**Background**

A rehabilitation clinic fits people who have lost the right hand below the elbow. It keeps their arms running at its own cost. It needs a below-elbow myoelectric prosthesis: a socket, a forearm and a five-fingered hand, worked by the wearer's forearm muscles.

**Goals**

- Carry a 6.5 kg bag on the hooked fingers, with or without power.
- Survive a 30 N knock on any fingertip, on its pad or its back.
- Press with at least 5 N at each fingertip and at the thumb. The thumb must not give way sideways under that force.
- Close from open to fist within 2 s.
- Offer fist, pinch, key and hook grips.
- Turn at the wrist through at least 160° and hold against 1 N m.
- With a flat battery, keep hold of an object, yet let the other hand free a pinch.
- Open and close 500 times on one charge.

**Constraints**

- 120 arms a year, each socket made to the wearer's cast. The reference stump is about 145 mm long from the elbow's point and 78 by 69 mm halfway down.
- At most 1.4 kg with battery.
- Palm and fingers at most 100 mm wide without the thumb; at most 215 mm from wrist joint to middle fingertip.
- The hand's wrist connection is the clinic's usual M12 stud.
- The clinic stocks 7.4 V protected lithium packs, active skin electrodes (27 by 18 by 9.5 mm) and 12 V class II medical adapters with a 5.5 by 2.1 mm plug. The hand must be dead while it charges.
- Hot, humid days; sweat must not reach the battery or its electronics.
- A technician replaces a finger or its drive with hand tools.
- Parts and shop work should cost no more than 2,500 US dollars an arm, fitting excluded.

**Design reasoning**

## What the day does to the arm

1. **The knock sizes a finger.** The bag weighs 64 N, or 16 N a finger. A 30 N knock at the tip is worse. The tip curls 2.23 times as fast as the straight finger bends, so the knock's lever on the middle finger is 40 + 2.23 × 34 = 116 mm. That puts 3.5 N m on the knuckle.

2. **The bag sizes the chassis and forearm.** With the forearm level, 64 N acts 0.41 m from the elbow posts: 26 N m. At the chassis, 64 N × 113 mm gives about 50 MPa at its weakest section, through a screw hole near the wrist. Printed nylon, at about 48 MPa, would have no margin there, so the chassis is milled 6061 aluminium: a 2.5 mm plate with two 4 mm ribs between the drives.

## Five drives in a narrow hand

3. **One drive for each digit.** A single motor would need four times the torque for the fingers, and a balance so that they close round uneven objects. One fault would stop them all. Separate drives also let the clinic swap one small unit.

4. **Gearmotor and lead screw.** Bought linear servos are about 22 mm wide. Four take 88 mm, and the covers leave 85 mm inside. A 12 mm N20 gearmotor in a 14 mm housing fits behind each knuckle and serves the price. Its encoder ends 75 mm behind the knuckle, which leaves at least 20 mm to the wrist.

5. **The thumb carries its own drive.** A fifth 14 mm housing beside the others would widen the 89 mm palm to 103 mm.

6. **A 10 mm crank.** It swings almost symmetrically through 90°, so the nut travels 2 × 10 × cos 45° = 14.1 mm. At 625 rpm and 1 mm pitch that takes 1.36 s. The screw lies 8.5 mm below the knuckle, about midway between the crank pin's highest and lowest places, so the 19 mm drive links never lean more than 4.5°.

7. **Force at the tip.** Half the motor's 84 N mm stall torque, times about 2.5 N per N mm for the greased screw, gives 105 N. The straight finger's lever is 7.8 mm; less some friction at the pivots, I take 0.74 N m. The middle fingertip then presses with 740 / (40 + 2.23 × 34) = 6.4 N.

## Holding on without power

8. **The screw is the brake.** A 4 mm screw of 1 mm pitch has a lead angle of 5.4° and locks while thread friction stays above about 0.08. A two-start thread would double the speed, but its 10.8° locks only above a friction of about 0.16, more than a greased screw can promise.

9. **Knocks bypass the gearbox.** 3.5 N m on the straight finger's 7.8 mm lever puts about 450 N on the screw; I design for 460 N. A thrust ball bearing rated at 0.9 kN static takes it when the pad is struck. A screwed bronze cup takes it when the back is struck, and stands 0.1 mm clear of the motor plate.

10. **Steel links, bronze bearings.** Two 2.5 mm side links carry each finger, and a strut curls its tip. The crank pin bends under 230 N × 2.6 mm a side, about 235 MPa, so the 3 mm pins are 420 stainless steel. Blocks, tip cores and drives are the same for all fingers; only side links, struts and centre pieces come in 34, 36 and 40 mm. That serves the price.

## A thumb that the other hand can move

11. **Swing by friction.** A sixth motor would add mass and cost, and would lock a pinch when the battery is flat. Instead, disc springs press the bracket with 710 N between two steel faces: 2 × 710 N × 5 mm × 0.15 = 1.1 N m. At the open thumb's tip, about 108 mm out, that holds 10 N. A ball marks the key and pinch places.

12. **Bend by a nut in a yoke.** The thumb's 75:1 motor gives 54 N mm × 2.5 = 135 N on a lever of at least 7.5 mm, taken as 0.88 N m after friction. The coupled tip makes the lever 113 mm, hence 7.8 N. Bracket and frame are 7075 aluminium, and a steel spine carries the tip's pivot.

## From stump to wrist

13. **Friction wrist.** Two opposed disc springs press an acetal washer with 300 N: 300 N × 22.5 mm × 0.2 = 1.35 N m. The springs' other end rubs on the bush's bronze flange and adds 300 N × 8 mm × 0.1 = 0.24 N m, so about 1.6 N m in all. The M12 stud is hollow for the harness, and a stop pin limits the turn to 180° so that the harness cannot wind up.

14. **Socket held at two places.** Two elbow posts alone would let the shell rock. A collar 130 mm further on takes the 26 N m as 200 N. Its O-ring, squeezed 23 %, keeps sweat from the battery; two drain holes let it out.

15. **Supply and leads.** Five motors at half stall draw 5 × 0.8 = 4 A, which is the controller's limit. The 2.2 Ah pack holds 16.3 Wh. An eight-core harness runs through the stud, and a six-core lead to each motor. The thumb's lead is clamped at its bracket and has loops for bend and swing. The adapter switches off the 6 V converter, and with it the motors.

## How the pieces are made

- **Nylon powder printing, PA12:** socket, shell, covers, centre pieces, cradle. Every socket differs. For the rest, a 3,000 dollar mould would add 25 dollars an arm in the first year's 120 arms. Printing also allows the hollows round the thumb.
- **Milling:** chassis, blocks, tip cores, bracket and frame, with inside corners rounded for the cutter.
- **Laser cutting:** links, struts, plates and washers are flat; their bearing holes are reamed afterwards.
- **Turning:** wrist parts, screws, nuts, cups, pins and bushes.
- **Pressed silicone:** fingertips, moulded onto their cores through two 3 mm holes; thumb cap and wrist band.
- **Cut sheet:** leather strap, foam and rubber pads.
- **Circuit boards and springs:** controller and regulator are etched, reflowed and varnished; the fingers' return springs are coiled.
- **Bought:** gearmotors, thrust bearings, disc springs, dowels, screws, electrodes, battery, switch, button, charging socket.

## Building and repairing

1. Screw battery cradle and regulator to the socket's nose. Slide this insert into the shell from the elbow; fit posts, shell screws and switch panel.
2. Press shaft, stud and pins into the wrist platform; hang the thumb bracket and build the thumb on it.
3. Build each finger with its drive, then screw the four fingers and the thumb well under the chassis.
4. Fit the controller, bolt the chassis to the platform, plug in the motors and close the covers.
5. Slip the wrist band over the hand, hang the wrist ring on the stud and set its friction. Plug in the harness and fit the hand with six ring screws. Add the strap and the foam caps over the posts.

For repair the hand comes off at the ring screws. A finger with its drive is held by two screws and a dowel; for middle and ring finger the controller must come off first. The thumb well lies under the index and middle drives, so for these the wrist ring and then the chassis must come off the platform too.

## Check against the brief

- **6.5 kg bag:** strength met by calculation; chassis at 50 MPa against the 240 MPa yield of 6061-T6. The screws lock only above a thread friction of 0.08, still to be proved on greased, shaken screws; if they creep, they need a finer pitch.
- **30 N knock:** met by calculation for the four fingers; 460 N against 900 N at the bearing. The thumb is to be tested: fully open, its end joint's axle leans on a printed cover, whose load must be worked out first. There is no slip clutch, so above about 59 N the bearing exceeds its rating.
- **5 N at the tips:** met; 6.4 N at the open middle finger, the longest, and 7.8 N at the thumb. Sideways hold is about 10 N, if friction is 0.15.
- **2 s:** met unloaded; 1.36 s.
- **Grips:** met as drawn; thumb swing covers 80°. In the key grip the thumb, bent 20°, meets the index finger, bent 55°, both counted from the pose drawn; for the pinch the ball's 62° place sets it against index and middle finger.
- **Wrist:** 180°, met; 1.6 N m, to be tested.
- **Flat battery:** keeping hold rests on the same thread friction as the bag; a pinch is freed by swinging the thumb aside.
- **Freeing a closed fist:** missed. With a flat battery it cannot be opened, and could hold the wearer to a rail or trap another person's hand. Before any arm goes to a wearer, the fingers need a release that the other hand works without power or tools and that cannot let go of the bag by itself, proved on a built hand. Still to be worked out are where each drive parts, between nut and screw or at the crank pin; a catch that stands the knock's 460 N, yet opens by hand while the fist still pulls on it; and its room among the 14 mm housings. The model lacks this release.
- **500 cycles:** to be tested. At 24 W for 2.7 s each they take 9.0 of 16.3 Wh, before standby and losses.
- **Mass:** met on the 1,090 g budget; finished pieces may bring it to about 1,240 g, still to be weighed.
- **Size:** met; about 90 mm wide, 194 mm long.
- **Reference stump, M12 stud, clinic's electrodes, pack and adapter:** met in the sizes given; the socket is 146 mm deep and 78 by 69 mm halfway, and takes 27 by 18 mm electrodes; the charging socket takes the 5.5 by 2.1 mm plug. The clinic must still confirm the stud's 1.75 mm pitch and the pack's 68 by 37 by 19 mm.
- **Dead while charging:** to be tested, as are the charger and the controller at full current.
- **Sweat:** seal to be tested. The switch panel lies below the drain holes when the arm hangs, and needs a gasket, and seals at its switch, button and charging socket, that the model lacks. The finger joints are unsealed and need cleaning.
- **Hand-tool repair:** met for fingers and drives. The battery is slower, since the whole insert must come out.
- **Cost:** not costed; parts and shop work must be priced against the 2,500 dollars before the first arms are ordered. Small gearmotors, repeated finger parts, printed covers and a hand-set wrist and thumb serve it.

design.py (build123d, millimetres) builds the pieces and their assembly, and ends with product, the parts list, where each made piece names the folder of its shop programs. Its other words: bodies: what moves as one, the first standing still; joins: how the copies of a body hold; joints: a tree, each at 0 in the pose drawn; stops: copies that meet at the end of a range; loops: pins that close a linkage; couples: gears, screws, belts and cables; followers: pushed along until they touch; springs: their two ends; cables: drawn only; order: each copy with the way it comes from, and how far; show: about six seconds of the product at work; stands: false if it is held, hung or bolted down; mounted: what a wall, door or bench holds; yearly: how many are made in a year; spec: the ratings, loads, sizes and flows of such a product; drives: what moves each axis; tools: tool points with their payload. Part 1 of 4:

FILE: design.py
"""Below-elbow myoelectric prosthesis, right side: socket, forearm shell, friction wrist and a five-fingered linkage hand."""
import math
from bisect import bisect
from collections import namedtuple
from functools import cache
from itertools import accumulate
from types import SimpleNamespace

from build123d import *


# ---- Pose. x = 0 is the front of the wrist platform; the hand's y points to the thumb, its z out of the back.
AXIS_Z = 60
HAND_ROLL, FOREARM_ROLL = 15, -8
FINGER_BEND = 5
WRIST_RANGE, FINGER_RANGE = (-90, 90), (-8, 82)
SWING_RANGE, THUMB_RANGE = (0, 80), (-25, 35)
FIT = 0.04  # running clearance, off the shaft
PRESS = 0.02  # interference: on a turned shaft, or off the hole of a dowel
LEAD_IN = 0.6  # a reamed hole is sunk this much wider at its mouth
LEAD_D, HARNESS_D, ELECTRODE_LEAD_D = 2.4, 4.2, 1.5  # a motor's six-core lead, the eight-core harness and an electrode's lead

# ---- Forearm shell and inner socket; the shell's end is (x, radius), its trim line (x, y)
EAR_R, SHELL_KNEE, SHELL_BLEND, SHELL_END = 49.3, -250, 1100, (-29, 36)
SHELL_WALL, EAR_WALL = 2, 2.5
SHELL_TRIM = [(-236, 52), (-251, 44), (-272, 35), (-291, 26), (-301, 14), (-304, -2), (-301, -19), (-296, -34), (-288, -52)]
SPIGOT_R, SPIGOT_END, SPIGOT_BORE = 34, -11, 64  # under the band
# Rows of x and the half widths along y and z: oval round the stump, so that it cannot turn there, and closing in over the elbow's knuckles
SOCKET_FORM = [(-336, 44, 38), (-318, 45.6, 42.5), (-302, 46.4, 45.8), (-292, 46.6, 46.6), (-278, 46.6, 46.6), (-265, 46.2, 46.2), (-248, 45, 44), (-226, 42, 37.5), (-205, 39.5, 35),
               (-186, 37.5, 33.6), (-152, 34, 31)]
SOCKET_WALL, SOCKET_DOME = 3, 30
SOCKET_EARS, SOCKET_EAR_WALL = (-302, -265), 4  # from and to x, the wall is thicker at both sides, where the posts' heads are sunk in it
SOCKET_BRIM, BRIM_ROUND = [-250, -252, -260, -281, -314, -329, -331, -328, -323, -317, -309, -303, -301], 1.3  # x at even angles from the elbow's crease round to its point
COLLAR_X, COLLAR_L, COLLAR_WALL, COLLAR_PLAY = -162, 12, 2, 0.15  # seats the socket's nose in the shell's taper
SEAL, SEAL_X, SEAL_GROOVE, SEAL_FLOOR = (78, 3), -156, (4, 2.3), 1.5  # the collar's O-ring; its groove's width, and its depth from the shell: 23 % squeeze, 77 % full
GROMMET, GROMMETS = (4, 6.5, 1.2), [(-8, 31), (8, -31)]  # hole, flange and its thickness; y and z of each electrode's lead in the collar
DRAIN_D, DRAIN_ANGLES = 3, (150, 210)  # underneath, on the elbow's side of the collar
NOSE_SCREWS, NOSE_BOSS, CRADLE_EAR_T = [(26, -4), (-26, -4)], 8, 3  # y, z; they make socket and cradle one insert
POST_X, POST_D, POST_L, POST_HEAD = -285.5, 6, 8, (12, 1.5)
POST_CAP, STRAP_SPACER = (12.4, 1), (6.4, 12, 1)  # a foam disc over each post's head; a washer that makes the strap as thick as the tab
CRADLE_X, CRADLE_ANGLES, CRADLE_FEET = -97, (-67, 67), (-125, 125)
SHELL_SCREW_R = 39.3
ELECTRODE = (27, 18, 9.5)
ELECTRODE_X, ELECTRODE_R, ELECTRODE_TILT = -205, 31.4, 3.4
ELECTRODE_EARS = (35, 6, 4, 6)  # length, width, from and to height
ELECTRODE_PAD, ELECTRODE_PAD_GAP, ELECTRODE_LAND = (24, 14, 3), 2.1, (32, 18)
BATTERY, BATTERY_X = (68, 37, 19), -104
BATTERY_PAD, BATTERY_PAD_APART = (18, 20, 2), 52  # squeezed by 30 % between pack and lid
CRADLE_WALL, CRADLE_TOP, CRADLE_POST = 2, 10.9, 6.8
BATTERY_LID_T, BATTERY_LID_H, BATTERY_LID_RIB, BATTERY_LID_RIBS = 1.2, 4.6, 1.5, 40  # its ribs carry the regulator, whose pins end 1.3 above its floor
REGULATOR, REGULATOR_HOLES, REGULATOR_NOSE = (96, 36, 1.6), (76, 28), 54.5  # its nose reaches toward the wrist from the battery's middle
REGULATOR_PLUGS = {"battery": (-34, 0), "flexor": (-28, 13.5), "extensor": (-28, -13.5), "harness": (REGULATOR_NOSE, 7.8), "panel": (REGULATOR_NOSE, -10)}
PANEL_PEG, PANEL_PITCH = (3, 4.6, 4.7), 3  # the panel's eight-way Micro-Fit socket: its pegs' holes, how far behind the nose and how far apart; its contacts
PANEL, PANEL_X, PANEL_R, PANEL_TILT = (72, 24, 2), -95, 38.4, 3.7  # underneath
PANEL_SCREWS, SWITCH_X, BUTTON_X, JACK_X = 64, -15.5, 4.5, 20
SWITCH_CUT, BUTTON_D, BUTTON_TRAVEL, JACK_D = (19.2, 13), 12, 1.5, 8
LAMP_AT, LAMP_D, LAMP_FLANGE = (12.5, 6.5), 3, (3.8, 1)  # the charge lamp, beside the charging socket
GUARD, GUARD_APART = (27, 2, 6), 16  # two ribs that keep a table off the rocker

# ---- Strap, tab, keeper and buckle. A fold is (place along the strip, slant of its line, angle, inner radius).
STRAP_W, STRAP_T, STRAP_L, STRAP_TAIL, STRAP_POINT, STRAP_CORNER = 28, 3, 467, 14, 30, 10
STRAP_SWIVEL = 159
STRAP_FOLDS = [(102, 109, 161, 11), (209, 91, 77, 38), (260, 76, -62, 24)]
STRAP_HOLES, STRAP_HOLE_D = [259 + 20.5 * k for k in range(10)], 3
TAB_W, TAB_T, TAB_END, TAB_CORNER, TAB_SWIVEL = 32, 2, 13.5, 7, 167
TAB_BAR, TAB_JOGGLE, TAB_JOGGLE_ANGLE = 24, 10.5, 45  # from the screw
KEEPER_W, KEEPER_U, KEEPER_SPAN, KEEPER_RISE, KEEPER_GAP = 11, 16.5, 39, 7.5, 0.4
BUCKLE_WIRE, BUCKLE_W, BUCKLE_L, ROLLER_D, PRONG_L, PRONG_SLOT, PRONG_SLOT_FROM = 3, 36, 18, 5, 29, 3.4, 2

# ---- Wrist, all under the band
BAND_FROM, BAND_TO, BAND_R, BAND_LIP = -29, -1.5, 36, 30.3
PLATFORM_D, PLATFORM_T = 56, 8
FRICTION_D, FRICTION_BORE, FRICTION_T = 54, 36, 1
RING_FACE, RING_WEB, RING_L, RING_HUB, RING_HUB_L = -9, 4, 13, 22, 11
STUD_D, STUD_BORE, STUD_HEAD, STUD_END = 14, 7, (18, 2), -42  # M12 prosthetic wrist stud
WRIST_BUSH_D, WRIST_FLANGE, WRIST_FIT = 17, (21, 1), 0.08  # pressing the bush in takes up half of this clearance
WRIST_SHIM, WRIST_DISC = (12.1, 18, 1), (12.2, 25, 0.7, 1.4)  # bore, outside, thickness; each disc is set from 1.6 to this height, for 300 N and 1.6 N m
STOP_PIN, WRIST_STOP_R, WRIST_STOP_SLOT = (3, 12), 14.5, 3.4
RING_SCREW_X, RING_SCREWS, RING_WALL = -17, range(0, 360, 60), 4  # the hand comes off at these
RIM_SCREW_X, RIM_SCREWS = -4.5, (40, 140, 195, 255)  # degrees from +y

# ---- Hand covers: rows of x, y from and to, z from and to, fullness above and below; a third fullness makes the shoulder along the back's thumb side
HAND_ROWS = [(-8, -30, 30, -30, 30, (2, 2, 2)), (-1, -30, 30, -30, 30, (2, 2, 2)), (12, -37, 35, -27, 27, (2.1, 2.4, 2.5)), (26, -45, 39.5, -23, 25, (2.3, 3.6, 3)),
             (39, -45, 40.5, -18, 24, (2.7, 4.2, 3.3)), (55, -46, 42, -12.5, 23.5, (3.2, 5, 3.5)), (78, -46, 43, -12, 21, (3.6, 5, 3.6)),
             (90, -45.5, 43, -12, 19, (3.8, 5, 3.8)), (102, -44, 41, -9, 16.5, (3.8, 4, 3.8))]
COVER_WALL = 1.8
SEAM_X, SEAM_GAP = 78, 0.4
COVER_FRONT = [(90, 50), (93, 33), (99, 8), (98.5, -14), (92.5, -36), (88, -52)]
KNUCKLE_NOTCH = [(20, 6.7), (-5, 6.7), (-8, 4), (-10.5, -3), (-10.5, -14), (-8, -30), (20, -30)]
KNUCKLE_RIDGE = (20, 6.6)
COVER_SCREWS, COVER_BOSS = [(x, y) for x in (73.5, 82.5) for y in (20.5, -25.3)], 6.8
THUMB_POCKET = (35, 2.5, -8.3)  # to x, from y, up to z
WELL_WALL, WELL_GAP, WELL_SCREWS, WELL_FLANK = 1.4, 0.3, (9, 28), [(29, 27.5), (42.5, 30), (52.5, 36.5), (56.5, 48.5)]
WELL_LEAD, WELL_LEAD_W = (26, -19.5), 14  # x, z and width of the slot through which the thumb's lead slides as the thumb is swung
SADDLE_AT, SADDLE, SADDLE_TUNNEL = (15.5, 10), (3, 6.5, 3.5), (3.5, 2)  # the thumb's lead is tied to it, on the well's roof
HOOD_FROM, HOOD_R, HOOD_ROUND, HOOD_BLEND = 19.6, 10.4, 7, ((-4, -13), 8)  # inside the palm cover's hood over the swing's nut and the thumb's lead
KEY_GRIP, SCOOP_GAP = (55, 20), 0.5  # bend of index finger and thumb where they meet; the palm is hollowed to clear the fully bent thumb
PALM_PAD, PALM_PAD_AT, PALM_PAD_Z = (28, 38, 1.5), (71, -2.5), -11.6

# ---- Chassis and controller
CHASSIS_Z, CHASSIS_T, RIB_Z, RIB_W, RIB_END, FOOT_L, FOOT_FROM = 9, 2.5, 1, 4, 68, 7, 10
RIB_Y = (20.5, -25.3)
CHASSIS_OUTLINE = [(0, -22), (22, -27.3), (50, -27.3), (56, -40), (85, -40), (91.5, -15), (91.5, 14), (87, 37), (58, 36), (52, 22.5), (0, 22.5)]
CHASSIS_WINDOWS = [((13.5, -1), (12, 32)), ((47, -2.4), (14, 32))]  # centre and size
CHASSIS_TIE, TIE_HOLE_D, TIE_HOLES_APART = (22.5, -2.75), 3.2, 8  # the leads of middle and ring finger are tied under the chassis, between their motors
FOOT_SCREWS, FOOT_DOWELS, FOOT_DOWEL = [(-15, 5.5), (15, 5.5)], [(-19.5, 8.5), (19.5, 8.5)], (2, 12)  # y, z
CONTROLLER_AT, CONTROLLER, CONTROLLER_TONGUE = (52, -2.4), (60, 52, 1.2), (13, 36)
CONTROLLER_SCREWS, SPACER = [(35, 9), (35, -13.8), *((65, y) for y in RIB_Y)], (4, 2.2, 2)
CONTROLLER_PLUGS = {"harness": (-30, 0), "index": (2, 26), "middle": (-30, 17.5), "ring": (-30, -17.5), "little": (2, -26), "thumb": (-13.5, 26)}  # their mouths

# ---- Fingers. In a finger's frame the knuckle is the origin; pins are (radius, angle) with the finger straight.
Finger = namedtuple("Finger", "name x y splay length ridge_z")
FINGERS = [Finger("index", 97, 33.5, 2, 36, 8), Finger("middle", 102, 9, 0, 40, 9.3), Finger("ring", 101, -14.5, 0, 36, 9.3), Finger("little", 95, -36, 0, 34, 8)]
KNUCKLE_Z = 7.5
LINK_T, LINK_IN, LINK_R, LINK_END_R, CRANK_R = 2.5, 5.5, 6, 5.6, 3.4
LUG_IN, LUG_OUT, LUG_R = 3, 5.1, 4
OPEN_STOP_L = 3
PIN_D, PIN_HEAD, CLIP = 3, (4.4, 0.8), (1.9, 4.5, 0.5)
BUSH_D, BUSH_FLANGE = 4.6, (5.8, 0.3)
DOWEL = (2, 10)
CRANK, STRUT_BASE, STRUT_TIP, SPRING_PIN = (10, -48), (5.8, 38), (5.2, -55), (4.3, 170)
STRUT_T, STRUT_Y, STRUT_W, STRUT_EYE = 1.5, -0.9, 2.8, 2.7
STRUT_BUSH, STRUT_NECK = (3.6, 4.6, 5.8), 3  # seat, flange and length; its neck lets the spring pass
CENTRE_FROM, CENTRE_GAP, CENTRE_H, CENTRE_W = 10.5, 7.3, 12, 10.6
LINK_SCREWS = [(-21.5, -3.4), (-12.5, 3.4)]  # from the middle joint
SLEEVE_D = 3.2  # the link screws clamp through sleeves
SPRING_D, SPRING_WIRE, SPRING_COILS, SPRING_Y, SPRING_ANCHOR = 3, 0.35, 26, 1.1, (-17.5, -3.3)  # its anchor is measured from the middle joint
SPRING_FREE = (SPRING_COILS + 1) * SPRING_WIRE + 2 * (SPRING_D - 2 * SPRING_WIRE)  # inside the hooks
TANG = [(6.3, 3), (30, -2.8), (29.4, -7.2), (6.3, -4)]
TIP_ROWS = [(6.5, -7.3, 7.3, -5.8, 6.2, 2.8), (14, -7.8, 7.8, -7.8, 6.2, 2.6), (24, -8.2, 8.2, -10, 4.4, 2.5), (34, -8.2, 8.2, -12, 1.6, 2.4), (43, -7.6, 7.6, -13.4, -1, 2.2)]
TIP_DOME, TIP_SCREW = 7, (19, -3)
TIP_KEYS, TIP_KEY_D = [(12.5, -1.7), (24.5, -4)], 3  # the silicone is moulded through these holes of the tang

# ---- Lead-screw drive, one for each digit. Its z runs from the motor's face along the screw, its y toward the mounting face.
PLATE_T, DRIVE_W, DRIVE_TOP, DRIVE_ROUND = 1.5, 14, 10, 6
PLATE_SCREWS = [(-4, 7.4), (4, 7.4)]
BEARING, BEARING_AT, BEARING_WASHER = (5, 11, 4.5), 7, 1.35  # grooved thrust ball bearing F5-11M, which takes the grip
LIP_D, LIP_AT, LIP_END = 7, 12.5, 14.1
# A bronze cup, screwed into the bulkhead down to its flange, guides the screw's hub and takes a knock on the back of the digit; it stands clear of the motor plate
CUP_FROM, CUP_FLOOR, CUP_END, CUP_THREAD, CUP_RELIEF, CUP_FLANGE, CUP_KEY, END_FLOAT = PLATE_T + 0.1, 1, 4.8, (12, 0.5), (11.3, 0.9), (13, 0.5), 5, 0.1
HUB_D, HUB_FROM, SET_SCREW, SET_SCREW_AT, SCREW_D, SCREW_PITCH, SCREW_END = 8, CUP_FROM + CUP_FLOOR + END_FLOAT, (2, 2.5), 5.5, 4, 1, 32.5
KEY_HOLE_D = 1.6  # for the set screw's 0.9 mm key, which passes in front of the cup
NUT_D, NUT_W, NUT_SPAN = 7, 6.6, 13.8
SCREW_Z, MOTOR_X = -8.5, -42.5  # in the finger's frame
PULL_L, PULL_T, PULL_Y, PULL_R = 19, 1.5, 3.4, 2.7
CHANNEL_W, SKIRT_Z, SKIRT_END, GUIDE_W, GUIDE_END = 10.3, -12.3, -11, 3.1, -26.5
BLOCK_SCREWS, BLOCK_DOWEL_X, BLOCK_DOWEL = (-15, -26), -20.5, (2, 8)

# ---- Thumb. The bracket's x is the swing axis; the thumb's x runs from its base pivot to its tip joint, its y outward.
SWING_AXIS, SWING_REST, SWING_DETENTS = (14, -16.5), 17, (0, 62)  # the second detent sets the thumb against index and middle finger
THUMB_PIVOT, THUMB_HEADING, THUMB_L = (20, 29.5), 32.5, 68
BRACKET_T, BRACKET_HUB, BRACKET_ROUND, FORK_W, FORK_FROM = 14, (2, 19), 6, 8.1, 15.5
BRACKET_HEEL, BRACKET_HOLE, BRACKET_LOBE_R = [(5.7, 15.3), (12.2, 35.5)], (10.4, 19), 3.2
LEAD_GROOVE, LEAD_NOTCH = (8.6, 7.1, 2.5), (7.5, 5)  # the motor lead's way down the bracket's lower face: x, y and width; x and width
LEAD_COVER, LEAD_COVER_T = [(5, 2.5), (19, 2.5), (19, 19.5), (13.5, 21.5), (11.5, 27), (9.5, 27), (5, 13)], 1.2  # it shuts that way
LEAD_COVER_SCREWS, LEAD_TONGUE, LEAD_SQUEEZE = [(7.5, 5.5), (15.5, 17.5)], 2, 0.3  # its tongue clamps the lead in the groove
YOKE_ANGLE, YOKE_FROM, YOKE_L, YOKE_W = -95, 4.2, 11, 11.2
SHOE_W, SHOE_T, SHOE_FLANGE = 5, 3, (6.8, 0.6)  # a shoe on each of the nut's trunnions slides in the yoke
SHOE_PLAY = 0.1  # off the shoes, whose two slots are milled from opposite sides and anodised
THUMB_SCREW_Y, THUMB_MOTOR_X = -7.5, 23.3
THUMB_LINK_BASE, THUMB_LINK_TIP, THUMB_LINK_Z, THUMB_LINK_R = (7, 95), (8.2, -71), 7.35, 2.3
LINK_BUSH_D = 3  # bronze, in both eyes of the link, so that stainless does not run on stainless
WEAR_PLATE_R, WEAR_PLATE_T = 7.2, 0.3
THUMB_DOWEL, LINK_DOWEL, BARREL_D, BARREL_Z, BARREL_BOSS, THUMB_BUSH_D, TONGUE_R = (2, 16), (2, 6), 4, (-8.9, 9.6), 7.2, 5.6, 3.8
BARREL_FOOT_D, BARREL_FOOT_T = 5.6, 1.2  # the collar on which the tip's pivot stands on the spine
NUT_WAY, RAIL_END = NUT_D + 0.06, (-5.5, -12.6)  # the frame's rails take the yoke's side thrust off the lead screw
SPINE_SCREW, SPINE_WAIST, SPINE_END_R = (13.2, 0.1), ((15, -3), 6.5), 3.2
SPINE_SPIGOT, SPINE_SPIGOT_D = (18.3, -5), 5  # it takes the thumb's bending load off the screw
SHAFT_D, SHAFT_HEAD, SHAFT_FLATS, SHAFT_END, SWING_BUSH, SWING_FIT = 7, 9, 5.2, 34.3, (9, 6, 13, 1), 0.06
KEYED_T, SWING_DISC, SWING_DISC_FREE = 1.5, (7.2, 14, 0.8, 0.9), 1.1  # bore, outside, thickness; each disc is set to this height, for 710 N and 1.1 N m or more
SWING_CUP, SWING_TAKE_UP = (10, 3.2, 1), 1  # outside, length and floor of the washer that reaches over the journal's end; the nut can take up this much wear
DETENT_R, DETENT_HOLE, DETENT_PLATE_R, DETENT_PLATE_T, SWING_STOP = 10, 2.6, 13.5, 1, 6
THUMB_OUTLINE = [(-5.5, 3), (1.5, 7), (14, 6.6), (21, 8.2), (61, 5.8), (66, 3.6), (72, 3.6), (72, -4), (60, -4.8), (57.5, -9), (57.5, -13.2), (50, -14.8), (24, -16.2), (13, -16.2), (2, -7), (-4.5, -4)]
THUMB_Z, THUMB_ROOM_Z, THUMB_WALL, THUMB_BELLY_R = (-10.3, 11), (-7.3, 9), 1.5, 7
THUMB_SEAM, THUMB_SCREW = (13.5, -12.6), (19.8, 7.6)  # where the lid's seam begins along the belly; the seat of the screw in the outer edge
COVER_PAD, MOTOR_TIE_AT = (16.8, 4.7, 2.4), -19.5  # the frame's pad for that screw: from x, to y, to z; the lead is tied to the motor's can
THUMB_TIP_BEND, THUMB_TANG, THUMB_CAP_GRIP, THUMB_BARBS = -16, (21, 6.5, 8), 0.4, (13, 18)
THUMB_CAP_ROWS = [(8.5, -8.6, 6.2, -7.6, 7.6, 3), (15, -7.8, 5.6, -7.8, 7.8, 2.6), (23, -6.6, 5, -7.4, 7.4, 2.4), (30, -5.2, 4, -6.4, 6.4, 2.2)]

# ---- Standard parts
PITCH = {1.6: 0.35, 2: 0.4, 2.5: 0.45, 3: 0.5, 4: 0.7, 5: 0.8, 6: 1, 12: 1.75}
PAN_HEAD = {2: (4, 1.6), 3: (5.6, 2.4), 4: (8, 3.1)}
BUTTON_HEAD = {2.5: (4.7, 1.4), 4: (7.6, 2.2)}
FLAT_HEAD = {1.6: 3, 2: 4.48, 3: 6.72}
MOTOR_W, MOTOR_H, MOTOR_GEARS, MOTOR_CAN, MOTOR_BACK = 12, 10, 9, 15, 32  # N20 gearmotor with encoder
MOTOR_SHAFT, MOTOR_FLAT, MOTOR_SHAFT_L, MOTOR_BOSS, MOTOR_APART, MOTOR_LEAD = 3, 2.5, 10, (4, 0.8), 9, (3.5, 3.5, -27)
PLUNGER_D, PLUNGER_L, PLUNGER_BALL, PLUNGER_STROKE = 6, 14, 3.5, 1
STRAP_WASHER = (4.3, 9, 0.8)
TIE_W, TIE_T, TIE_HEAD = 2.5, 1, (5, 3.6, 4.7)

BASE, TOP = (Align.CENTER, Align.CENTER, Align.MIN), (Align.CENTER, Align.CENTER, Align.MAX)
X, Y, Z = Vector(1, 0, 0), Vector(0, 1, 0), Vector(0, 0, 1)
TO_X, TO_MINUS_X, TO_Y, TO_MINUS_Y, OVER = Location(Plane.YZ), Rot(0, -90, 0), Rot(-90, 0, 0), Rot(90, 0, 0), Rot(180, 0, 0)


# ======== Modelling helpers

def polar(radius, angle, about=(0, 0)):
    return about[0] + radius * math.cos(math.radians(angle)), about[1] + radius * math.sin(math.radians(angle))


def heading(a, b):
    return math.degrees(math.atan2(b[1] - a[1], b[0] - a[0]))


def spot(frame, x=0, y=0, z=0):
    return (frame * Pos(x, y, z)).position


def way(frame, direction):
    return spot(frame, *direction) - frame.position


# A hole from "at" along "way". tap and pitch: its thread, over the length "thread"; ream: a fit; sink: the countersink's diameter.
Drilled = namedtuple("Drilled", "at way d depth tap thread pitch ream sink", defaults=(0, 0, 0, False, 0))


def tapped(at, along, size, thread, through=False, pitch=0):
    pitch = pitch or PITCH[size]
    return Drilled(at, along, round(size - pitch, 2), thread + (0 if through else 3 * pitch), size, thread, pitch)


def reamed(at, along, d, depth):
    return Drilled(at, along, d, depth, ream=True, sink=round(d + LEAD_IN, 1))


def far_mouth(hole):
    """The same lead-in at the other end of a through hole."""
    return hole._replace(at=Vector(hole.at) + Vector(hole.way) * hole.depth, way=-Vector(hole.way), depth=LEAD_IN)


def drill(*holes):
    """Cuts the holes from the part that is being built."""
    for hole in holes:
        with Locations(Plane(hole.at, z_dir=hole.way)):
            Cylinder(hole.d / 2, hole.depth, align=BASE, mode=Mode.SUBTRACT)
            if hole.tap:
                Cylinder(hole.tap / 2, hole.thread, align=BASE, mode=Mode.SUBTRACT)
            if hole.sink:
                Cone(hole.sink / 2, hole.d / 4, hole.sink / 2 - hole.d / 4, align=BASE, mode=Mode.SUBTRACT)


def sink_screw(place, radius):
    """The hole of a countersunk M2 screw in a round wall of the part that is being built."""
    head = spot(place, z=radius - 0.1)
    drill(Drilled(head, way(place, -Z), 2.3, 3, sink=FLAT_HEAD[2] + 0.2), Drilled(head, way(place, Z), FLAT_HEAD[2] + 0.2, 2))


def threads(*holes):
    return [{"male": False, "d": h.tap, "pitch": h.pitch, "from": Vector(h.at), "to": Vector(h.at) + Vector(h.way) * h.thread} for h in holes if h.tap]


def turn(outside, inside=None, axis=Axis.Z):
    """Revolves a profile of (length, radius) points, with its bore, in the part that is being built."""
    bore = inside or [(outside[0][0], 0), (outside[-1][0], 0)]
    with BuildSketch(Plane((0, 0, 0), x_dir=axis.direction, z_dir=Y)) as half:
        Polygon(*outside, *bore[::-1], align=None)
    revolve(half.sketch, axis)


def hull(a, radius_a, b, radius_b):
    """Adds two circles and their tangents to the sketch that is being drawn."""
    lean = math.degrees(math.acos((radius_a - radius_b) / math.dist(a, b)))
    left, right = heading(a, b) + lean, heading(a, b) - lean
    Polygon(polar(radius_a, right, a), polar(radius_b, right, b), polar(radius_b, left, b), polar(radius_a, left, a), align=None)
    for centre, radius in ((a, radius_a), (b, radius_b)):
        with Locations(centre):
            Circle(radius)


def outline(*points):
    """Adds a polygon to the sketch that is being drawn, whichever way its points run."""
    area = sum(a[0] * b[1] - a[1] * b[0] for a, b in zip(points, points[1:] + points[:1]))
    Polygon(*(points if area > 0 else points[::-1]), align=None)


def near(shapes, *points):
    return [shapes.sort_by_distance(point)[0] for point in points]


def ease_inside_corners(radius):
    """Rounds the inside corners of the sketch that is being drawn, as an end mill leaves them."""
    offset(amount=radius)
    offset(amount=-radius)


def section(x, y0, y1, z0, z1, n, side):
    """A superelliptic outline across X; n is its fullness above, below, and above toward +y. side keeps one half, parted at z = 0."""
    y, half, edges = (y0 + y1) / 2, (y1 - y0) / 2, []
    mid = 0 if side else (z0 + z1) / 2
    for high, powers in ((z1 - mid, (n[2], n[0])), (z0 - mid, (n[1], n[1]))):
        turns = [(k * math.pi / 400, 2 / powers[k > 200]) for k in range(401)]
        rise = [abs(math.sin(t)) ** power if 0 < k < 400 else 0 for k, (t, power) in enumerate(turns)]
        fine = [Vector(x, y + half * math.copysign(abs(math.cos(t)) ** power, math.cos(t)), mid + high * r) for (t, power), r in zip(turns, rise)]
        run = [0, *accumulate((b - a).length for a, b in zip(fine, fine[1:]))]
        spots = [(bisect(run, s := run[-1] * k / 12) - 1, s) for k in range(1, 12)]
        points = [fine[0], *(fine[i] + (fine[i + 1] - fine[i]) * ((s - run[i]) / (run[i + 1] - run[i])) for i, s in spots), fine[-1]]
        ways = [Vector(0, 0, sense * high).normalized() * (run[-1] / 12) for sense in (1, -1)]
        edges.append(Edge.make_spline(points, ways, parameters=list(range(13)), scale=False))
    return Wire([edges[side < 0], Edge.make_line((x, y0, 0), (x, y1, 0))] if side else edges)


def even(rows, count):
    """Rows at even steps, on curves that pass through the given ones and never overshoot them."""
    flat = [(*r[:5], *(r[5] if isinstance(r[5], tuple) else [r[5]] * 3)) for r in rows]
    steps = [math.hypot(b[0] - a[0], max(abs(v - u) for u, v in zip(a[1:5], b[1:5]))) for a, b in zip(flat, flat[1:])]
    rates = [[(v - u) / h for u, v in zip(a, b)] for a, b, h in zip(flat, flat[1:], steps)]
    slopes = [rates[0], *([2 * p * q / (p + q) if p * q > 0 else 0 for p, q in zip(a, b)] for a, b in zip(rates, rates[1:])), rates[-1]]
    out = []
    for i in range(count):
        s, k = i * sum(steps) / (count - 1), 0
        while k < len(steps) - 1 and s > steps[k]:
            s, k = s - steps[k], k + 1
        t, h = s / steps[k], steps[k]
        r = [(1 + 2 * t) * (1 - t) ** 2 * a + t * (1 - t) ** 2 * h * p + t * t * (3 - 2 * t) * b + t * t * (t - 1) * h * q for a, b, p, q in zip(flat[k], flat[k + 1], slopes[k], slopes[k + 1])]
        out.append((*r[:5], tuple(r[5:])))
    return out


def domed(rows, depth):
    """The rows with their last end closed by a dome of that depth."""
    before, last = rows[-2], rows[-1]
    out = list(rows[:-1])
    for f in (0.99, 0.95, 0.87, 0.75, 0.6, 0.45, 0.3, 0.12):
        x = last[0] - depth * (1 - math.sqrt(1 - f * f))
        y0, y1, z0, z1 = (a + (b - a) * (x - before[0]) / (last[0] - before[0]) for a, b in zip(before[1:5], last[1:5]))
        y, z = (y0 + y1) / 2, (z0 + z1) / 2
        out.append((x, y + (y0 - y) * f, y + (y1 - y) * f, z + (z0 - z) * f, z + (z1 - z) * f, last[5]))
    return out


def body(rows, side=0, count=20):
    """A smooth solid along X through the rows."""
    return Solid.make_loft([section(*row, side) for row in even(rows, count)])


def allowance(fold, thickness):
    """A fold's width in the flat strip."""
    return math.radians(abs(fold[2])) * (fold[3] + k_factor(fold, thickness) * thickness)


def k_factor(fold, thickness):
    return 0.38 if fold[3] <= thickness else 0.43 if fold[3] <= 3 * thickness else 0.5


def rolled(fold, thickness, part=1.0):
    """How a strip that lies along +x moves beyond the given part of a fold."""
    place, slant, angle, radius = fold
    across, width = Vector(*polar(1, slant - 90)), allowance(fold, thickness)
    centre = Vector(place, 0, thickness + radius if angle > 0 else -radius) - across * (width / 2)
    return Pos(centre) * Location((0, 0, 0), across.cross(Z), angle * part) * Pos(-centre - across * (width * part))


def lying(folds, thickness, x):
    """The frame of a folded strip's underside, x along its middle line."""
    frame = Location()
    for fold in folds:
        span = allowance(fold, thickness) / math.sin(math.radians(fold[1]))
        frame *= rolled(fold, thickness, min(max((x - fold[0]) / span + 0.5, 0), 1))
    return frame * Pos(x, 0, 0)


def strip(start, end, width, thickness, folds):
    """Adds a folded strip to the part that is being built: straight legs, and a loft through each fold."""
    def cut(x, slant):
        frame, lean = lying(folds, thickness, x), width / 2 / math.tan(math.radians(slant))
        return Wire.make_polygon([spot(frame, s * lean, s * width / 2, z) for s, z in ((-1, 0), (1, 0), (1, thickness), (-1, thickness))])
    last, legs = cut(start, 90), []
    for fold in folds:
        span = allowance(fold, thickness) / math.sin(math.radians(fold[1]))
        cuts = [cut(fold[0] + span * (k / 10 - 0.5), fold[1]) for k in range(11)]
        legs += [Solid.make_loft([last, cuts[0]], ruled=True), Solid.make_loft(cuts)]
        last = cuts[-1]
    add(legs[0].fuse(*legs[1:], Solid.make_loft([last, cut(end, 90)], ruled=True), glue=True, tol=1e-4))


def trim_end(frame, shape, thickness):
    """Cuts a strip's end, which lies at the frame's origin and points along its x, to the outline of a sketch."""
    size = shape.bounding_box().size
    with BuildSketch(Plane(frame).offset(-0.01)) as waste:
        Rectangle(size.X + 1, size.Y + 2, align=(Align.MIN, Align.CENTER))
        add(shape, mode=Mode.SUBTRACT)
    extrude(waste.sketch, thickness + 0.02, dir=way(frame, Z), mode=Mode.SUBTRACT)


# ======== Frames and linkages

ARM = Pos(0, 0, AXIS_Z)
HAND, FOREARM = ARM * Rot(HAND_ROLL, 0, 0), ARM * Rot(FOREARM_ROLL, 0, 0)
BRACKET = HAND * Pos(0, *SWING_AXIS) * Rot(-SWING_REST, 0, 0)
ON_BRACKET = Pos(*THUMB_PIVOT) * Rot(0, 0, THUMB_HEADING)
THUMB = BRACKET * ON_BRACKET
THUMB_TIP = THUMB * Pos(THUMB_L, 0, 0)
IN_FINGER = Location(Plane((MOTOR_X, 0, SCREW_Z), x_dir=Y, z_dir=X))
IN_THUMB = Location(Plane((THUMB_MOTOR_X, THUMB_SCREW_Y, 0), x_dir=Z, z_dir=-X))
THUMB_LINK_ENDS = polar(*THUMB_LINK_BASE), polar(*THUMB_LINK_TIP, (THUMB_L, 0))
STRAP = FOREARM * Pos(POST_X, 0, -EAR_R - STRAP_T) * Rot(0, 0, STRAP_SWIVEL)
TAB = FOREARM * Pos(POST_X, 0, EAR_R) * Rot(0, 0, TAB_SWIVEL)
ON_PANEL = Pos(PANEL_X, 0, -PANEL_R) * OVER * Rot(0, PANEL_TILT, 0)
ON_ELECTRODES = [Rot(turned, 0, 0) * Pos(ELECTRODE_X, 0, ELECTRODE_R) * Rot(0, ELECTRODE_TILT, 0) for turned in (0, 180)]
ON_POSTS = [Rot(turned, 0, 0) * Pos(POST_X, 0, 0) for turned in (0, 180)]
ON_DRAINS = [Rot(angle, 0, 0) * Pos(COLLAR_X - DRAIN_D / 2, 0, 0) for angle in DRAIN_ANGLES]
ON_CRADLE_SCREWS = [Rot(angle, 0, 0) * Pos(CRADLE_X, 0, 0) for angle in CRADLE_ANGLES]
ON_RING = [Rot(angle, 0, 0) * Pos(RING_SCREW_X, 0, 0) for angle in RING_SCREWS]
ON_RIM = [Rot(angle - 90, 0, 0) * Pos(RIM_SCREW_X, 0, 0) for angle in RIM_SCREWS]
CHASSIS_TOP = CHASSIS_Z + CHASSIS_T
CONTROLLER_Z = CHASSIS_TOP + SPACER[2]
LINK_OUT = LINK_IN + LINK_T
RIM_R = HAND_ROWS[0][2]
CRADLE_R = 37.8  # the shell's bore at its screws, less play


def knuckle(finger):
    return Pos(finger.x, finger.y, KNUCKLE_Z) * Rot(0, 0, finger.splay)


def strut_length(length):
    return math.dist(polar(*STRUT_BASE), polar(*STRUT_TIP, (length, 0)))


def linkage(finger, bend=FINGER_BEND):
    """The frames of a finger's links, bent that far at the knuckle."""
    base, fixed, joint = HAND * knuckle(finger), polar(*STRUT_BASE), polar(finger.length, -bend)
    gap, arm = math.dist(fixed, joint), STRUT_TIP[0]
    angle = heading(joint, fixed) + math.degrees(math.acos((arm ** 2 + gap ** 2 - strut_length(finger.length) ** 2) / (2 * arm * gap)))
    crank = polar(CRANK[0], CRANK[1] - bend)
    nut = crank[0] - math.sqrt(PULL_L ** 2 - (crank[1] - SCREW_Z) ** 2), SCREW_Z
    anchor = polar(math.dist((-finger.length, 0), SPRING_ANCHOR), heading((-finger.length, 0), SPRING_ANCHOR) - bend)
    hook = polar(SPRING_PIN[0], SPRING_PIN[1] + angle - STRUT_TIP[1], joint)
    at = lambda point, toward: base * Pos(point[0], 0, point[1]) * Rot(0, -toward, 0)
    return SimpleNamespace(name=finger.name, length=finger.length, base=base, drive=base * IN_FINGER, link=at((0, 0), -bend), tip=at(joint, angle - STRUT_TIP[1]),
                           strut=at(fixed, heading(fixed, polar(arm, angle, joint))), nut=at(nut, 0), pull=at(nut, heading(nut, crank)),
                           spring=at(anchor, heading(anchor, hook)) * Pos(-DOWEL[0] / 2, SPRING_Y, 0), spring_l=math.dist(anchor, hook) + DOWEL[0],
                           pull_ends=(nut, crank), curl=(STRUT_TIP[1] - angle - bend + 180) % 360 - 180)


def side(point, y=0):
    """A point of a finger's side view, at that y."""
    return Pos(point[0], y, point[1])


LINKS = [linkage(finger) for finger in FINGERS]
INDEX, MIDDLE, RING, LITTLE = LINKS
DRIVES = [f.drive for f in LINKS] + [THUMB * IN_THUMB]
SPRING_L = INDEX.spring_l


# ======== Forearm

SHELL_TAPER = (EAR_R - SHELL_END[1]) / (SHELL_END[0] - SHELL_KNEE)
POST_HOLE = POST_D + 0.2


def shell_radius(x):
    return SHELL_END[1] + (SHELL_END[0] - x) * SHELL_TAPER


def shell_form(less=0.0, less_at_ears=0.0):
    """A cylinder at the elbow that blends into the forearm's taper, that much inside the skin."""
    end = SHELL_END[0] - less
    knee = SHELL_KNEE + (less_at_ears - less) / SHELL_TAPER, EAR_R - less_at_ears
    with BuildPart() as form:
        with BuildSketch() as half:
            outline((-340, 0), (end, 0), (end, shell_radius(end) - less), knee, (-340, knee[1]))
            fillet(near(half.vertices(), knee), SHELL_BLEND)
        revolve(axis=Axis.X)
    return form.part


def socket_form(less=0.0, less_at_ears=0.0):
    """A cup that follows the stump, that much inside its outer face."""
    across = lambda x: less_at_ears if SOCKET_EARS[0] <= x <= SOCKET_EARS[1] else less
    rows = [(x, less - y, y - less, across(x) - z, z - across(x), 2) for x, y, z in SOCKET_FORM]
    rows[-1] = (rows[-1][0] - less, *rows[-1][1:])
    return body(domed(rows, SOCKET_DOME - less), count=30)


def socket_brim():
    """The face along which the socket is trimmed: it stands square to the wall all round."""
    places = SOCKET_BRIM + SOCKET_BRIM[-2:0:-1]
    ring = lambda radius: Edge.make_spline([(x, *polar(radius, 360 * k / len(places))) for k, x in enumerate(places)], periodic=True, parameters=list(range(len(places) + 1)))
    return Face.make_surface_from_curves(ring(EAR_R / 2), ring(EAR_R))


def make_forearm_shell():
    with BuildPart() as room:
        add(shell_form(SHELL_WALL, EAR_WALL))
        with BuildSketch(Plane(ON_PANEL).offset(2)):  # seat of the panel
            RectangleRounded(PANEL[0] + 4, PANEL[1] + 4, 7)
        extrude(amount=-9.5, mode=Mode.SUBTRACT)
        long, wide = ELECTRODE_LAND
        for place in ON_ELECTRODES:  # flat lands, each with a ramp, that squeeze the electrodes' pads evenly
            with BuildSketch(Plane(place * Pos(0, 0, ELECTRODE[2] + ELECTRODE_PAD_GAP) * TO_MINUS_Y)):
                outline((-long, 3), (-long / 2, 0), (long / 2, 0), (long / 2 + 3, 3))
            extrude(amount=wide / 2, both=True, mode=Mode.SUBTRACT)
    with BuildPart() as shell:
        add(shell_form())
        add(room.part, mode=Mode.SUBTRACT)
        turn([(SHELL_END[0], SPIGOT_R), (SPIGOT_END - 0.6, SPIGOT_R), (SPIGOT_END, SPIGOT_R - 0.6)], axis=Axis.X)  # takes the band
        drill(Drilled((SPIGOT_END, 0, 0), -X, SPIGOT_BORE, 25, sink=SPIGOT_BORE + 0.8))
        for place in ON_RING:
            sink_screw(Rot(HAND_ROLL - FOREARM_ROLL, 0, 0) * place, SPIGOT_R)
        with BuildSketch():  # the elbow end is cut away, leaving an ear on each side
            with BuildLine():
                Spline(SHELL_TRIM)
                Polyline(SHELL_TRIM[-1], (-350, SHELL_TRIM[-1][1]), (-350, SHELL_TRIM[0][1]), SHELL_TRIM[0])
            make_face()
        extrude(amount=60, both=True, mode=Mode.SUBTRACT)
        for place in ON_POSTS:
            drill(Drilled(spot(place, z=EAR_R + 1), way(place, -Z), POST_HOLE, 6))
        for place in ON_DRAINS:  # sweat that gathers on the collar runs out here
            drill(Drilled(spot(place, z=shell_radius(COLLAR_X) + 1), way(place, -Z), DRAIN_D, 2 * SHELL_WALL))
        for place in ON_CRADLE_SCREWS:
            drill(Drilled(spot(place, z=SHELL_SCREW_R), way(place, Z), 8.2, 3), Drilled(spot(place, z=SHELL_SCREW_R), way(place, -Z), 4.5, 4))
        with BuildSketch(Plane(ON_PANEL).offset(-PANEL[2])):
            RectangleRounded(PANEL[0] + 0.5, PANEL[1] + 0.5, 5.25)
        extrude(amount=6, mode=Mode.SUBTRACT)
        with BuildSketch(Plane(ON_PANEL)):
            RectangleRounded(PANEL_SCREWS - 8, PANEL[1] - 5, 2)
        extrude(amount=-9, mode=Mode.SUBTRACT)
        drill(*(Drilled(spot(ON_PANEL, s * PANEL_SCREWS / 2), way(ON_PANEL, -Z), 3, 9) for s in (-1, 1)))
    return shell.part


POST_SEAT = max(z for _, _, z in SOCKET_FORM) - SOCKET_EAR_WALL + POST_CAP[1] + POST_HEAD[1]
POST_PROUD = POST_SEAT + POST_L - EAR_R  # the leather swivels on this much of the post, and the screw is tightened on its end
CRADLE_REAR = BATTERY_X - BATTERY[0] / 2 - 0.3 - CRADLE_WALL


def socket_collar():
    """A web and a rim that lie in the shell's taper, far from the posts; with its O-ring and grommets it keeps sweat from battery and regulator."""
    web, front = COLLAR_X + COLLAR_WALL, COLLAR_X + COLLAR_L
    rim = lambda x, less=0: (x, shell_radius(x) - SHELL_WALL - COLLAR_PLAY - less)
    start, end, root = SEAL_X - SEAL_GROOVE[0] / 2, SEAL_X + SEAL_GROOVE[0] / 2, shell_radius(SEAL_X) - SHELL_WALL - SEAL_GROOVE[1]
    with BuildPart() as collar:
        turn([rim(COLLAR_X), rim(start), (start, root), (end, root), rim(end), rim(front - 1), rim(front, 0.8)],
             [(COLLAR_X, 0), (web, 0), (web, root - SEAL_FLOOR), (end + SEAL_FLOOR, root - SEAL_FLOOR), rim(front, COLLAR_WALL)], Axis.X)
        with BuildSketch(Plane.YZ.offset(COLLAR_X)):
            with Locations(NOSE_SCREWS):
                Circle(NOSE_BOSS / 2)
        extrude(amount=CRADLE_REAR - COLLAR_X)
        drill(*(Drilled((CRADLE_REAR, y, z), -X, 4, 7) for y, z in NOSE_SCREWS), *(Drilled((COLLAR_X, y, z), X, GROMMET[0], COLLAR_WALL) for y, z in GROMMETS))
    return collar.part


def make_inner_socket():
    long, wide, low, high = ELECTRODE_EARS
    with BuildPart() as socket:
        add(socket_form())
        for place in ON_ELECTRODES:  # frames for the electrodes
            with BuildSketch(Plane(place)):
                RectangleRounded(long + 4, ELECTRODE[1] + 4, 4)
            extrude(amount=high)
        add(socket_collar())
        add(socket_form(SOCKET_WALL, SOCKET_EAR_WALL), mode=Mode.SUBTRACT)
        split(bisect_by=socket_brim(), keep=Keep.BOTTOM)
        fillet(near(socket.faces(), (SOCKET_BRIM[0] - 5, EAR_R - 6, 0))[0].edges().filter_by(lambda edge: edge.length > 2 * SOCKET_WALL), BRIM_ROUND)
        for place in ON_ELECTRODES:
            with BuildSketch(Plane(place)):
                RectangleRounded(ELECTRODE[0] + 0.4, ELECTRODE[1] + 0.4, 3.2)
            extrude(amount=8, both=True, mode=Mode.SUBTRACT)
            with Locations(place * Pos(0, 0, low)):
                Box(long + 0.4, wide + 0.4, 5, align=BASE, mode=Mode.SUBTRACT)
        for place in ON_POSTS:
            drill(Drilled(spot(place, z=POST_SEAT), way(place, Z), POST_HOLE, 6), Drilled(spot(place, z=POST_SEAT), way(place, -Z), POST_HEAD[0] + 0.5, SOCKET_EAR_WALL))
    return socket.part


def make_post_cap():
    """Closed-cell foam, flush with the socket's wall: no metal meets the skin."""
    with BuildPart() as cap:
        with BuildSketch():
            Circle(POST_CAP[0] / 2)
        extrude(amount=POST_CAP[1])
    return cap.part


def regulator_holes():
    return [(a * REGULATOR_HOLES[0] / 2, b * REGULATOR_HOLES[1] / 2) for a in (-1, 1) for b in (-1, 1)]


def make_battery_cradle():
    long, wide, high = BATTERY
    floor = Plane.XY.offset(-high / 2 - CRADLE_WALL)
    with BuildPart() as cradle:
        with BuildSketch(Plane.YZ.offset(CRADLE_X)):  # two arms for the shell screws, two feet
            for angles, width in ((CRADLE_ANGLES, 10), (CRADLE_FEET, 4)):
                for angle in angles:
                    Rectangle(CRADLE_R + 2, width, rotation=angle + 90, align=(Align.MIN, Align.CENTER))
        extrude(amount=4.5, both=True)
        add(shell_form(SHELL_WALL + 0.2, EAR_WALL), mode=Mode.INTERSECT)
        with BuildSketch(floor):
            with Locations((BATTERY_X, 0)):
                RectangleRounded(long + 0.6 + 2 * CRADLE_WALL, wide + 0.6 + 2 * CRADLE_WALL, 3)
        extrude(amount=high + CRADLE_WALL)
        with BuildSketch(floor):
            with Locations([(BATTERY_X + x, y) for x, y in regulator_holes()]):
                Circle(CRADLE_POST / 2)
        extrude(amount=CRADLE_TOP + high / 2 + CRADLE_WALL)
        with BuildSketch(Plane.YZ.offset(CRADLE_REAR)):  # ears for the socket's nose
            hull(NOSE_SCREWS[0], NOSE_BOSS / 2, NOSE_SCREWS[1], NOSE_BOSS / 2)
        extrude(amount=CRADLE_EAR_T)
        with Locations((BATTERY_X, 0, -high / 2)):
            Box(long + 0.6, wide + 0.6, 40, align=BASE, mode=Mode.SUBTRACT)
            with GridLocations(32, 0, 2, 1):
                Box(22, wide - 12, 6, mode=Mode.SUBTRACT)
        with Locations((BATTERY_X - long / 2, 0, -3)):  # way for the battery's leads
            Box(8, 10, 20, align=BASE, mode=Mode.SUBTRACT)
        drill(*(Drilled((BATTERY_X + x, y, CRADLE_TOP), -Z, 3, 6) for x, y in regulator_holes()), *(Drilled((CRADLE_REAR, y, z), X, 3.4, CRADLE_EAR_T) for y, z in NOSE_SCREWS))
        for place in ON_CRADLE_SCREWS:
            drill(Drilled(spot(place, z=CRADLE_R + 2), way(place, -Z), 5, 10))
    return cradle.part


def make_battery_lid():
    """The pack's hard stop, and a wall between it and the regulator's pins; the regulator's screws hold it on the cradle's posts."""
    long, wide = REGULATOR_HOLES[0] + CRADLE_POST, REGULATOR[1]
    with BuildPart() as lid:
        with BuildSketch():
            RectangleRounded(long, wide, CRADLE_POST / 2)
        extrude(amount=BATTERY_LID_H)
        with BuildSketch(Plane.XY.offset(BATTERY_LID_T)):
            Rectangle(long - 2 * BATTERY_LID_RIB, wide - 2 * BATTERY_LID_RIB)
            with GridLocations(BATTERY_LID_RIBS, 0, 2, 1):
                Rectangle(BATTERY_LID_RIB, wide, mode=Mode.SUBTRACT)
            with Locations(regulator_holes()):
                Circle(CRADLE_POST / 2, mode=Mode.SUBTRACT)
                Rectangle(CRADLE_POST - 2, CRADLE_POST - 1, mode=Mode.SUBTRACT)
        extrude(amount=BATTERY_LID_H, mode=Mode.SUBTRACT)
        drill(*(Drilled((x, y, 0), Z, 2.4, BATTERY_LID_H) for x, y in regulator_holes()))
    return lid.part


def make_regulator_board():
    with BuildPart() as board:
        with BuildSketch():
            with Locations((REGULATOR_NOSE, 0)):
                Rectangle(*REGULATOR[:2], align=(Align.MAX, Align.CENTER))
            with Locations(regulator_holes()):
                Circle(1.1, mode=Mode.SUBTRACT)
            with Locations((REGULATOR_NOSE - PANEL_PEG[1], REGULATOR_PLUGS["panel"][1])), GridLocations(0, PANEL_PEG[2], 1, 2):
                Circle(PANEL_PEG[0] / 2, mode=Mode.SUBTRACT)
        extrude(amount=REGULATOR[2])
    return board.part

def make_switch_panel():
    with BuildPart() as panel:
        with BuildSketch():
            RectangleRounded(*PANEL[:2], 5)
            with Locations((SWITCH_X, 0)):
                Rectangle(*SWITCH_CUT, mode=Mode.SUBTRACT)
        extrude(amount=-PANEL[2])
        long, thick, high = GUARD
        for s in (-1, 1):
            with BuildSketch(Plane(Pos(SWITCH_X, s * (GUARD_APART + thick) / 2, 0) * TO_MINUS_Y)) as rib:
                Trapezoid(long, high, 70, align=(Align.CENTER, Align.MIN))
                fillet(rib.vertices().group_by(Axis.Y)[-1], 3)
            extrude(amount=thick / 2, both=True)
        drill(Drilled((BUTTON_X, 0, 0), -Z, BUTTON_D + 0.2, 3), Drilled((JACK_X, 0, 0), -Z, JACK_D + 0.2, 3), Drilled((*LAMP_AT, 0), -Z, LAMP_D + 0.2, 3))
        drill(*(Drilled((s * PANEL_SCREWS / 2, 0, 0), -Z, 2.4, 3) for s in (-1, 1)))
    return panel.part


def make_pad(long, wide, thick):
    with BuildPart() as pad:
        with BuildSketch():
            RectangleRounded(long, wide, min(long, wide) / 5)
        extrude(amount=thick)
    return pad.part


# ======== Strap and buckle

def strap_point():
    with BuildSketch() as point:
        with BuildLine():
            nose = STRAP_POINT - 2.5, 4
            TangentArc((0, STRAP_W / 2), nose, tangent=(1, 0))
            ThreePointArc(nose, (STRAP_POINT, 0), (nose[0], -nose[1]))
            TangentArc((0, -STRAP_W / 2), (nose[0], -nose[1]), tangent=(1, 0))
            Line((0, -STRAP_W / 2), (0, STRAP_W / 2))
        make_face()
    return point.sketch


def round_tail(length, width, radius):
    """Rounds the two corners of the strip that is being built, that far behind its screw."""
    with BuildSketch() as corners:
        for s in (-1, 1):
            with Locations((-length, s * width / 2)):
                Rectangle(2 * radius, 2 * radius)
            with Locations((radius - length, s * (width / 2 - radius))):
                Circle(radius, mode=Mode.SUBTRACT)
    extrude(corners.sketch, 6, both=True, mode=Mode.SUBTRACT)


def make_strap():
    at = lambda x: lying(STRAP_FOLDS, STRAP_T, x)
    with BuildPart() as strap:
        strip(-STRAP_TAIL, STRAP_L, STRAP_W, STRAP_T, STRAP_FOLDS)
        trim_end(at(STRAP_L - STRAP_POINT), strap_point(), STRAP_T)
        round_tail(STRAP_TAIL, STRAP_W, STRAP_CORNER)
        drill(Drilled((0, 0, -1), Z, POST_HOLE, 5), *(Drilled(spot(at(x), z=-1), way(at(x), Z), STRAP_HOLE_D, 5) for x in STRAP_HOLES))
    return strap.part


def tab_folds():
    """Round the buckle's bar, back over the keeper, and down onto the lower leaf; and where the upper leaf meets the screw."""
    loop, down = (0, 90, 180, TAB_T), (0, 90, TAB_JOGGLE_ANGLE, TAB_T)
    turn_l, bend_l, slope = allowance(loop, TAB_T), allowance(down, TAB_T), math.radians(TAB_JOGGLE_ANGLE)
    ramp = (2 * TAB_T - 3 * TAB_T * (1 - math.cos(slope))) / math.sin(slope)
    start = TAB_BAR + turn_l + TAB_BAR - TAB_JOGGLE
    folds = [(TAB_BAR + turn_l / 2, *loop[1:]), (start + bend_l / 2, *down[1:]), (start + 1.5 * bend_l + ramp, 90, -TAB_JOGGLE_ANGLE, TAB_T)]
    return folds, start + 2 * bend_l + ramp + TAB_JOGGLE - 3 * TAB_T * math.sin(slope) - ramp * math.cos(slope)


def make_buckle_tab():
    folds, screw = tab_folds()
    with BuildPart() as tab:
        strip(-TAB_END, screw + TAB_END, TAB_W, TAB_T, folds)
        round_tail(TAB_END, TAB_W, TAB_CORNER)
        with Locations((TAB_BAR - PRONG_SLOT_FROM, 0, -1)):
            Box(10, PRONG_SLOT, 12, align=(Align.MIN, Align.CENTER, Align.MIN), mode=Mode.SUBTRACT)
        drill(Drilled((0, 0, -1), Z, POST_HOLE, 3 * TAB_T))
    return tab.part


def keeper_folds():
    """A loop that closes between the tab's leaves; and its length."""
    bend = allowance((0, 90, 90, TAB_T), TAB_T)
    across, up = KEEPER_SPAN - 4 * TAB_T, KEEPER_RISE - 2 * TAB_T
    starts = list(accumulate([across / 2, bend + up, bend + across, bend + up]))
    return [(s + bend / 2, 90, 90, TAB_T) for s in starts], starts[-1] + bend + across / 2


def make_keeper():
    folds, length = keeper_folds()
    with BuildPart() as keeper:
        strip(KEEPER_GAP / 2, length - KEEPER_GAP / 2, KEEPER_W, TAB_T, folds)
    return keeper.part


def make_buckle():
    with BuildPart() as buckle:
        with BuildLine() as path:
            FilletPolyline((0, 0), (0, BUCKLE_W / 2 + 1), (BUCKLE_L, BUCKLE_W / 2 - 1), (BUCKLE_L, 1 - BUCKLE_W / 2), (0, -BUCKLE_W / 2 - 1), (0, -0.1), radius=3)
        with BuildSketch(Plane.XZ):
            Circle(BUCKLE_WIRE / 2)
        sweep(path=path.wire())
        with Locations(Pos(BUCKLE_L, 0, 0) * TO_Y):  # roller
            Cylinder(ROLLER_D / 2, BUCKLE_W - 8)
        with Locations(TO_Y):  # the prong's eye
            Cylinder(2, 2.2)
        with Locations(Rot(0, -11.5, 0) * TO_X * Pos(0, 0, 1)):
            Cone(1, 0.9, PRONG_L - 1, align=BASE)
    return buckle.part


# ======== Wrist

BAND_GRIP = SPIGOT_R - 0.8  # stretched onto the shell


def make_wrist_band():
    shoulder = RING_FACE + 0.5
    with BuildPart() as band:
        with BuildSketch():
            with BuildLine():
                Polyline((shoulder, BAND_R), (BAND_FROM, BAND_R), (BAND_FROM, BAND_GRIP + 0.5), (BAND_FROM + 0.5, BAND_GRIP), (shoulder, BAND_GRIP))
                TangentArc((shoulder, BAND_GRIP), (BAND_TO - 2, BAND_LIP), tangent=(1, 0))
                Polyline((BAND_TO - 2, BAND_LIP), (BAND_TO, BAND_LIP), (BAND_TO, BAND_LIP + 0.8))
                TangentArc((shoulder, BAND_R), (BAND_TO, BAND_LIP + 0.8), tangent=(1, 0))
            make_face()
        revolve(axis=Axis.X)
    return band.part


RING_SEAT = SPIGOT_BORE / 2 - 0.25
HUB_END = RING_FACE - RING_HUB_L
RING_END, RING_RIM = RING_FACE - RING_L, RING_FACE + FRICTION_T / 2  # the rim centres the friction washer
RING_OUTSIDE = [(RING_END, RING_SEAT - 0.5), (RING_END + 0.5, RING_SEAT), (SPIGOT_END, RING_SEAT), (SPIGOT_END, SPIGOT_R), (RING_RIM - 1, SPIGOT_R), (RING_RIM, SPIGOT_R - 1)]
RING_MOUTH = [(RING_END, RING_HUB / 2 + 1), (HUB_END, RING_HUB / 2 + 1), (HUB_END, WRIST_BUSH_D / 2 + 0.4), (HUB_END + 0.4, WRIST_BUSH_D / 2)]
RING_BORE = [(RING_FACE - 0.5, WRIST_BUSH_D / 2), (RING_FACE, WRIST_BUSH_D / 2 + 0.5), (RING_FACE, FRICTION_D / 2 + 0.3),
             (RING_RIM, FRICTION_D / 2 + 0.8)]
RING_RECESS = RING_HUB / 2, RING_SEAT - RING_WALL
RING_HOLES = [tapped(spot(place, z=RING_SEAT), way(place, -Z), 2, RING_WALL + 0.2, through=True) for place in ON_RING]
WRIST_SLOT_ARC = WRIST_RANGE[1] - WRIST_RANGE[0] - 2 * math.degrees((WRIST_STOP_SLOT - STOP_PIN[0]) / 2 / WRIST_STOP_R)


def wrist_slot():
    with BuildSketch() as slot:
        SlotArc(Edge.make_circle(WRIST_STOP_R, start_angle=90 - WRIST_SLOT_ARC / 2, end_angle=90 + WRIST_SLOT_ARC / 2), WRIST_STOP_SLOT)
    return slot.sketch


def make_wrist_ring():
    with BuildPart() as ring:
        turn(RING_OUTSIDE, RING_MOUTH + RING_BORE, Axis.X)
        with BuildSketch(Plane.YZ.offset(RING_FACE - RING_WEB)):
            Circle(RING_RECESS[1])
            Circle(RING_RECESS[0], mode=Mode.SUBTRACT)
        extrude(amount=-RING_L, mode=Mode.SUBTRACT)
        with BuildSketch(Plane.YZ.offset(RING_FACE)):  # the stop pin runs in it
            add(wrist_slot())
        extrude(amount=-RING_WEB, mode=Mode.SUBTRACT)
        drill(*RING_HOLES)
    return ring.part


def bush_form(bore, outside, length, flange=None, press=PRESS):
    """Outside and inside of a bush that is pressed in toward +z; its flange lies below z = 0."""
    r, lead = (outside + press) / 2, min(0.3, (outside - bore) / 8)
    start = -flange[1] if flange else 0
    head = [(start, flange[0] / 2), (0, flange[0] / 2)] if flange else []
    return head + [(0, r), (length - 2 * lead, r), (length, r - lead)], [(start, bore / 2), (length, bore / 2)]


def make_turned(form):
    with BuildPart() as piece:
        turn(*form)
    return piece.part


WRIST_BUSH = bush_form(STUD_D, WRIST_BUSH_D, RING_HUB_L - 1, WRIST_FLANGE, 3 * PRESS)  # its flange takes the springs' thrust
STUD_SHOULDER, STUD_THREAD, STUD_R = HUB_END - 0.2, HUB_END - 3, (STUD_D - WRIST_FIT) / 2
STUD = ([(STUD_END, 4.8), (STUD_END + 1.2, 6), (STUD_SHOULDER, 6), (STUD_SHOULDER, STUD_D / 2 - 0.5), (STUD_SHOULDER + 0.5, STUD_R), (-PLATFORM_T - 0.3, STUD_R),
         (-PLATFORM_T, STUD_D / 2 + PRESS), (-STUD_HEAD[1], STUD_D / 2 + PRESS), (-STUD_HEAD[1], STUD_HEAD[0] / 2), (-0.2, STUD_HEAD[0] / 2)],
        [(STUD_END, STUD_BORE / 2 + 0.3), (STUD_END + 0.3, STUD_BORE / 2), (-1, STUD_BORE / 2), (-0.2, STUD_BORE / 2 + 0.8)])  # hollow for the harness, its seat knurled
PLATFORM = ([(-PLATFORM_T, PLATFORM_D / 2 - 0.4), (0.4 - PLATFORM_T, PLATFORM_D / 2), (-0.4, PLATFORM_D / 2), (0, PLATFORM_D / 2 - 0.4)],
            [(-PLATFORM_T, STUD_D / 2), (-STUD_HEAD[1] - 0.3, STUD_D / 2), (-STUD_HEAD[1], STUD_D / 2 + 0.3), (-STUD_HEAD[1], STUD_HEAD[0] / 2 + 0.2), (0, STUD_HEAD[0] / 2 + 0.2)])
SWING_STOPS = [spot(Pos(0, *SWING_AXIS) * Rot(-SWING_REST - angle, 0, 0), 0, SWING_STOP, s * (BRACKET_T + STOP_PIN[0]) / 2) for angle, s in zip(SWING_RANGE, (1, -1))]
PIN_DEPTH = PLATFORM_T - 0.2  # a stepped punch drives the platform's pins just under its far face
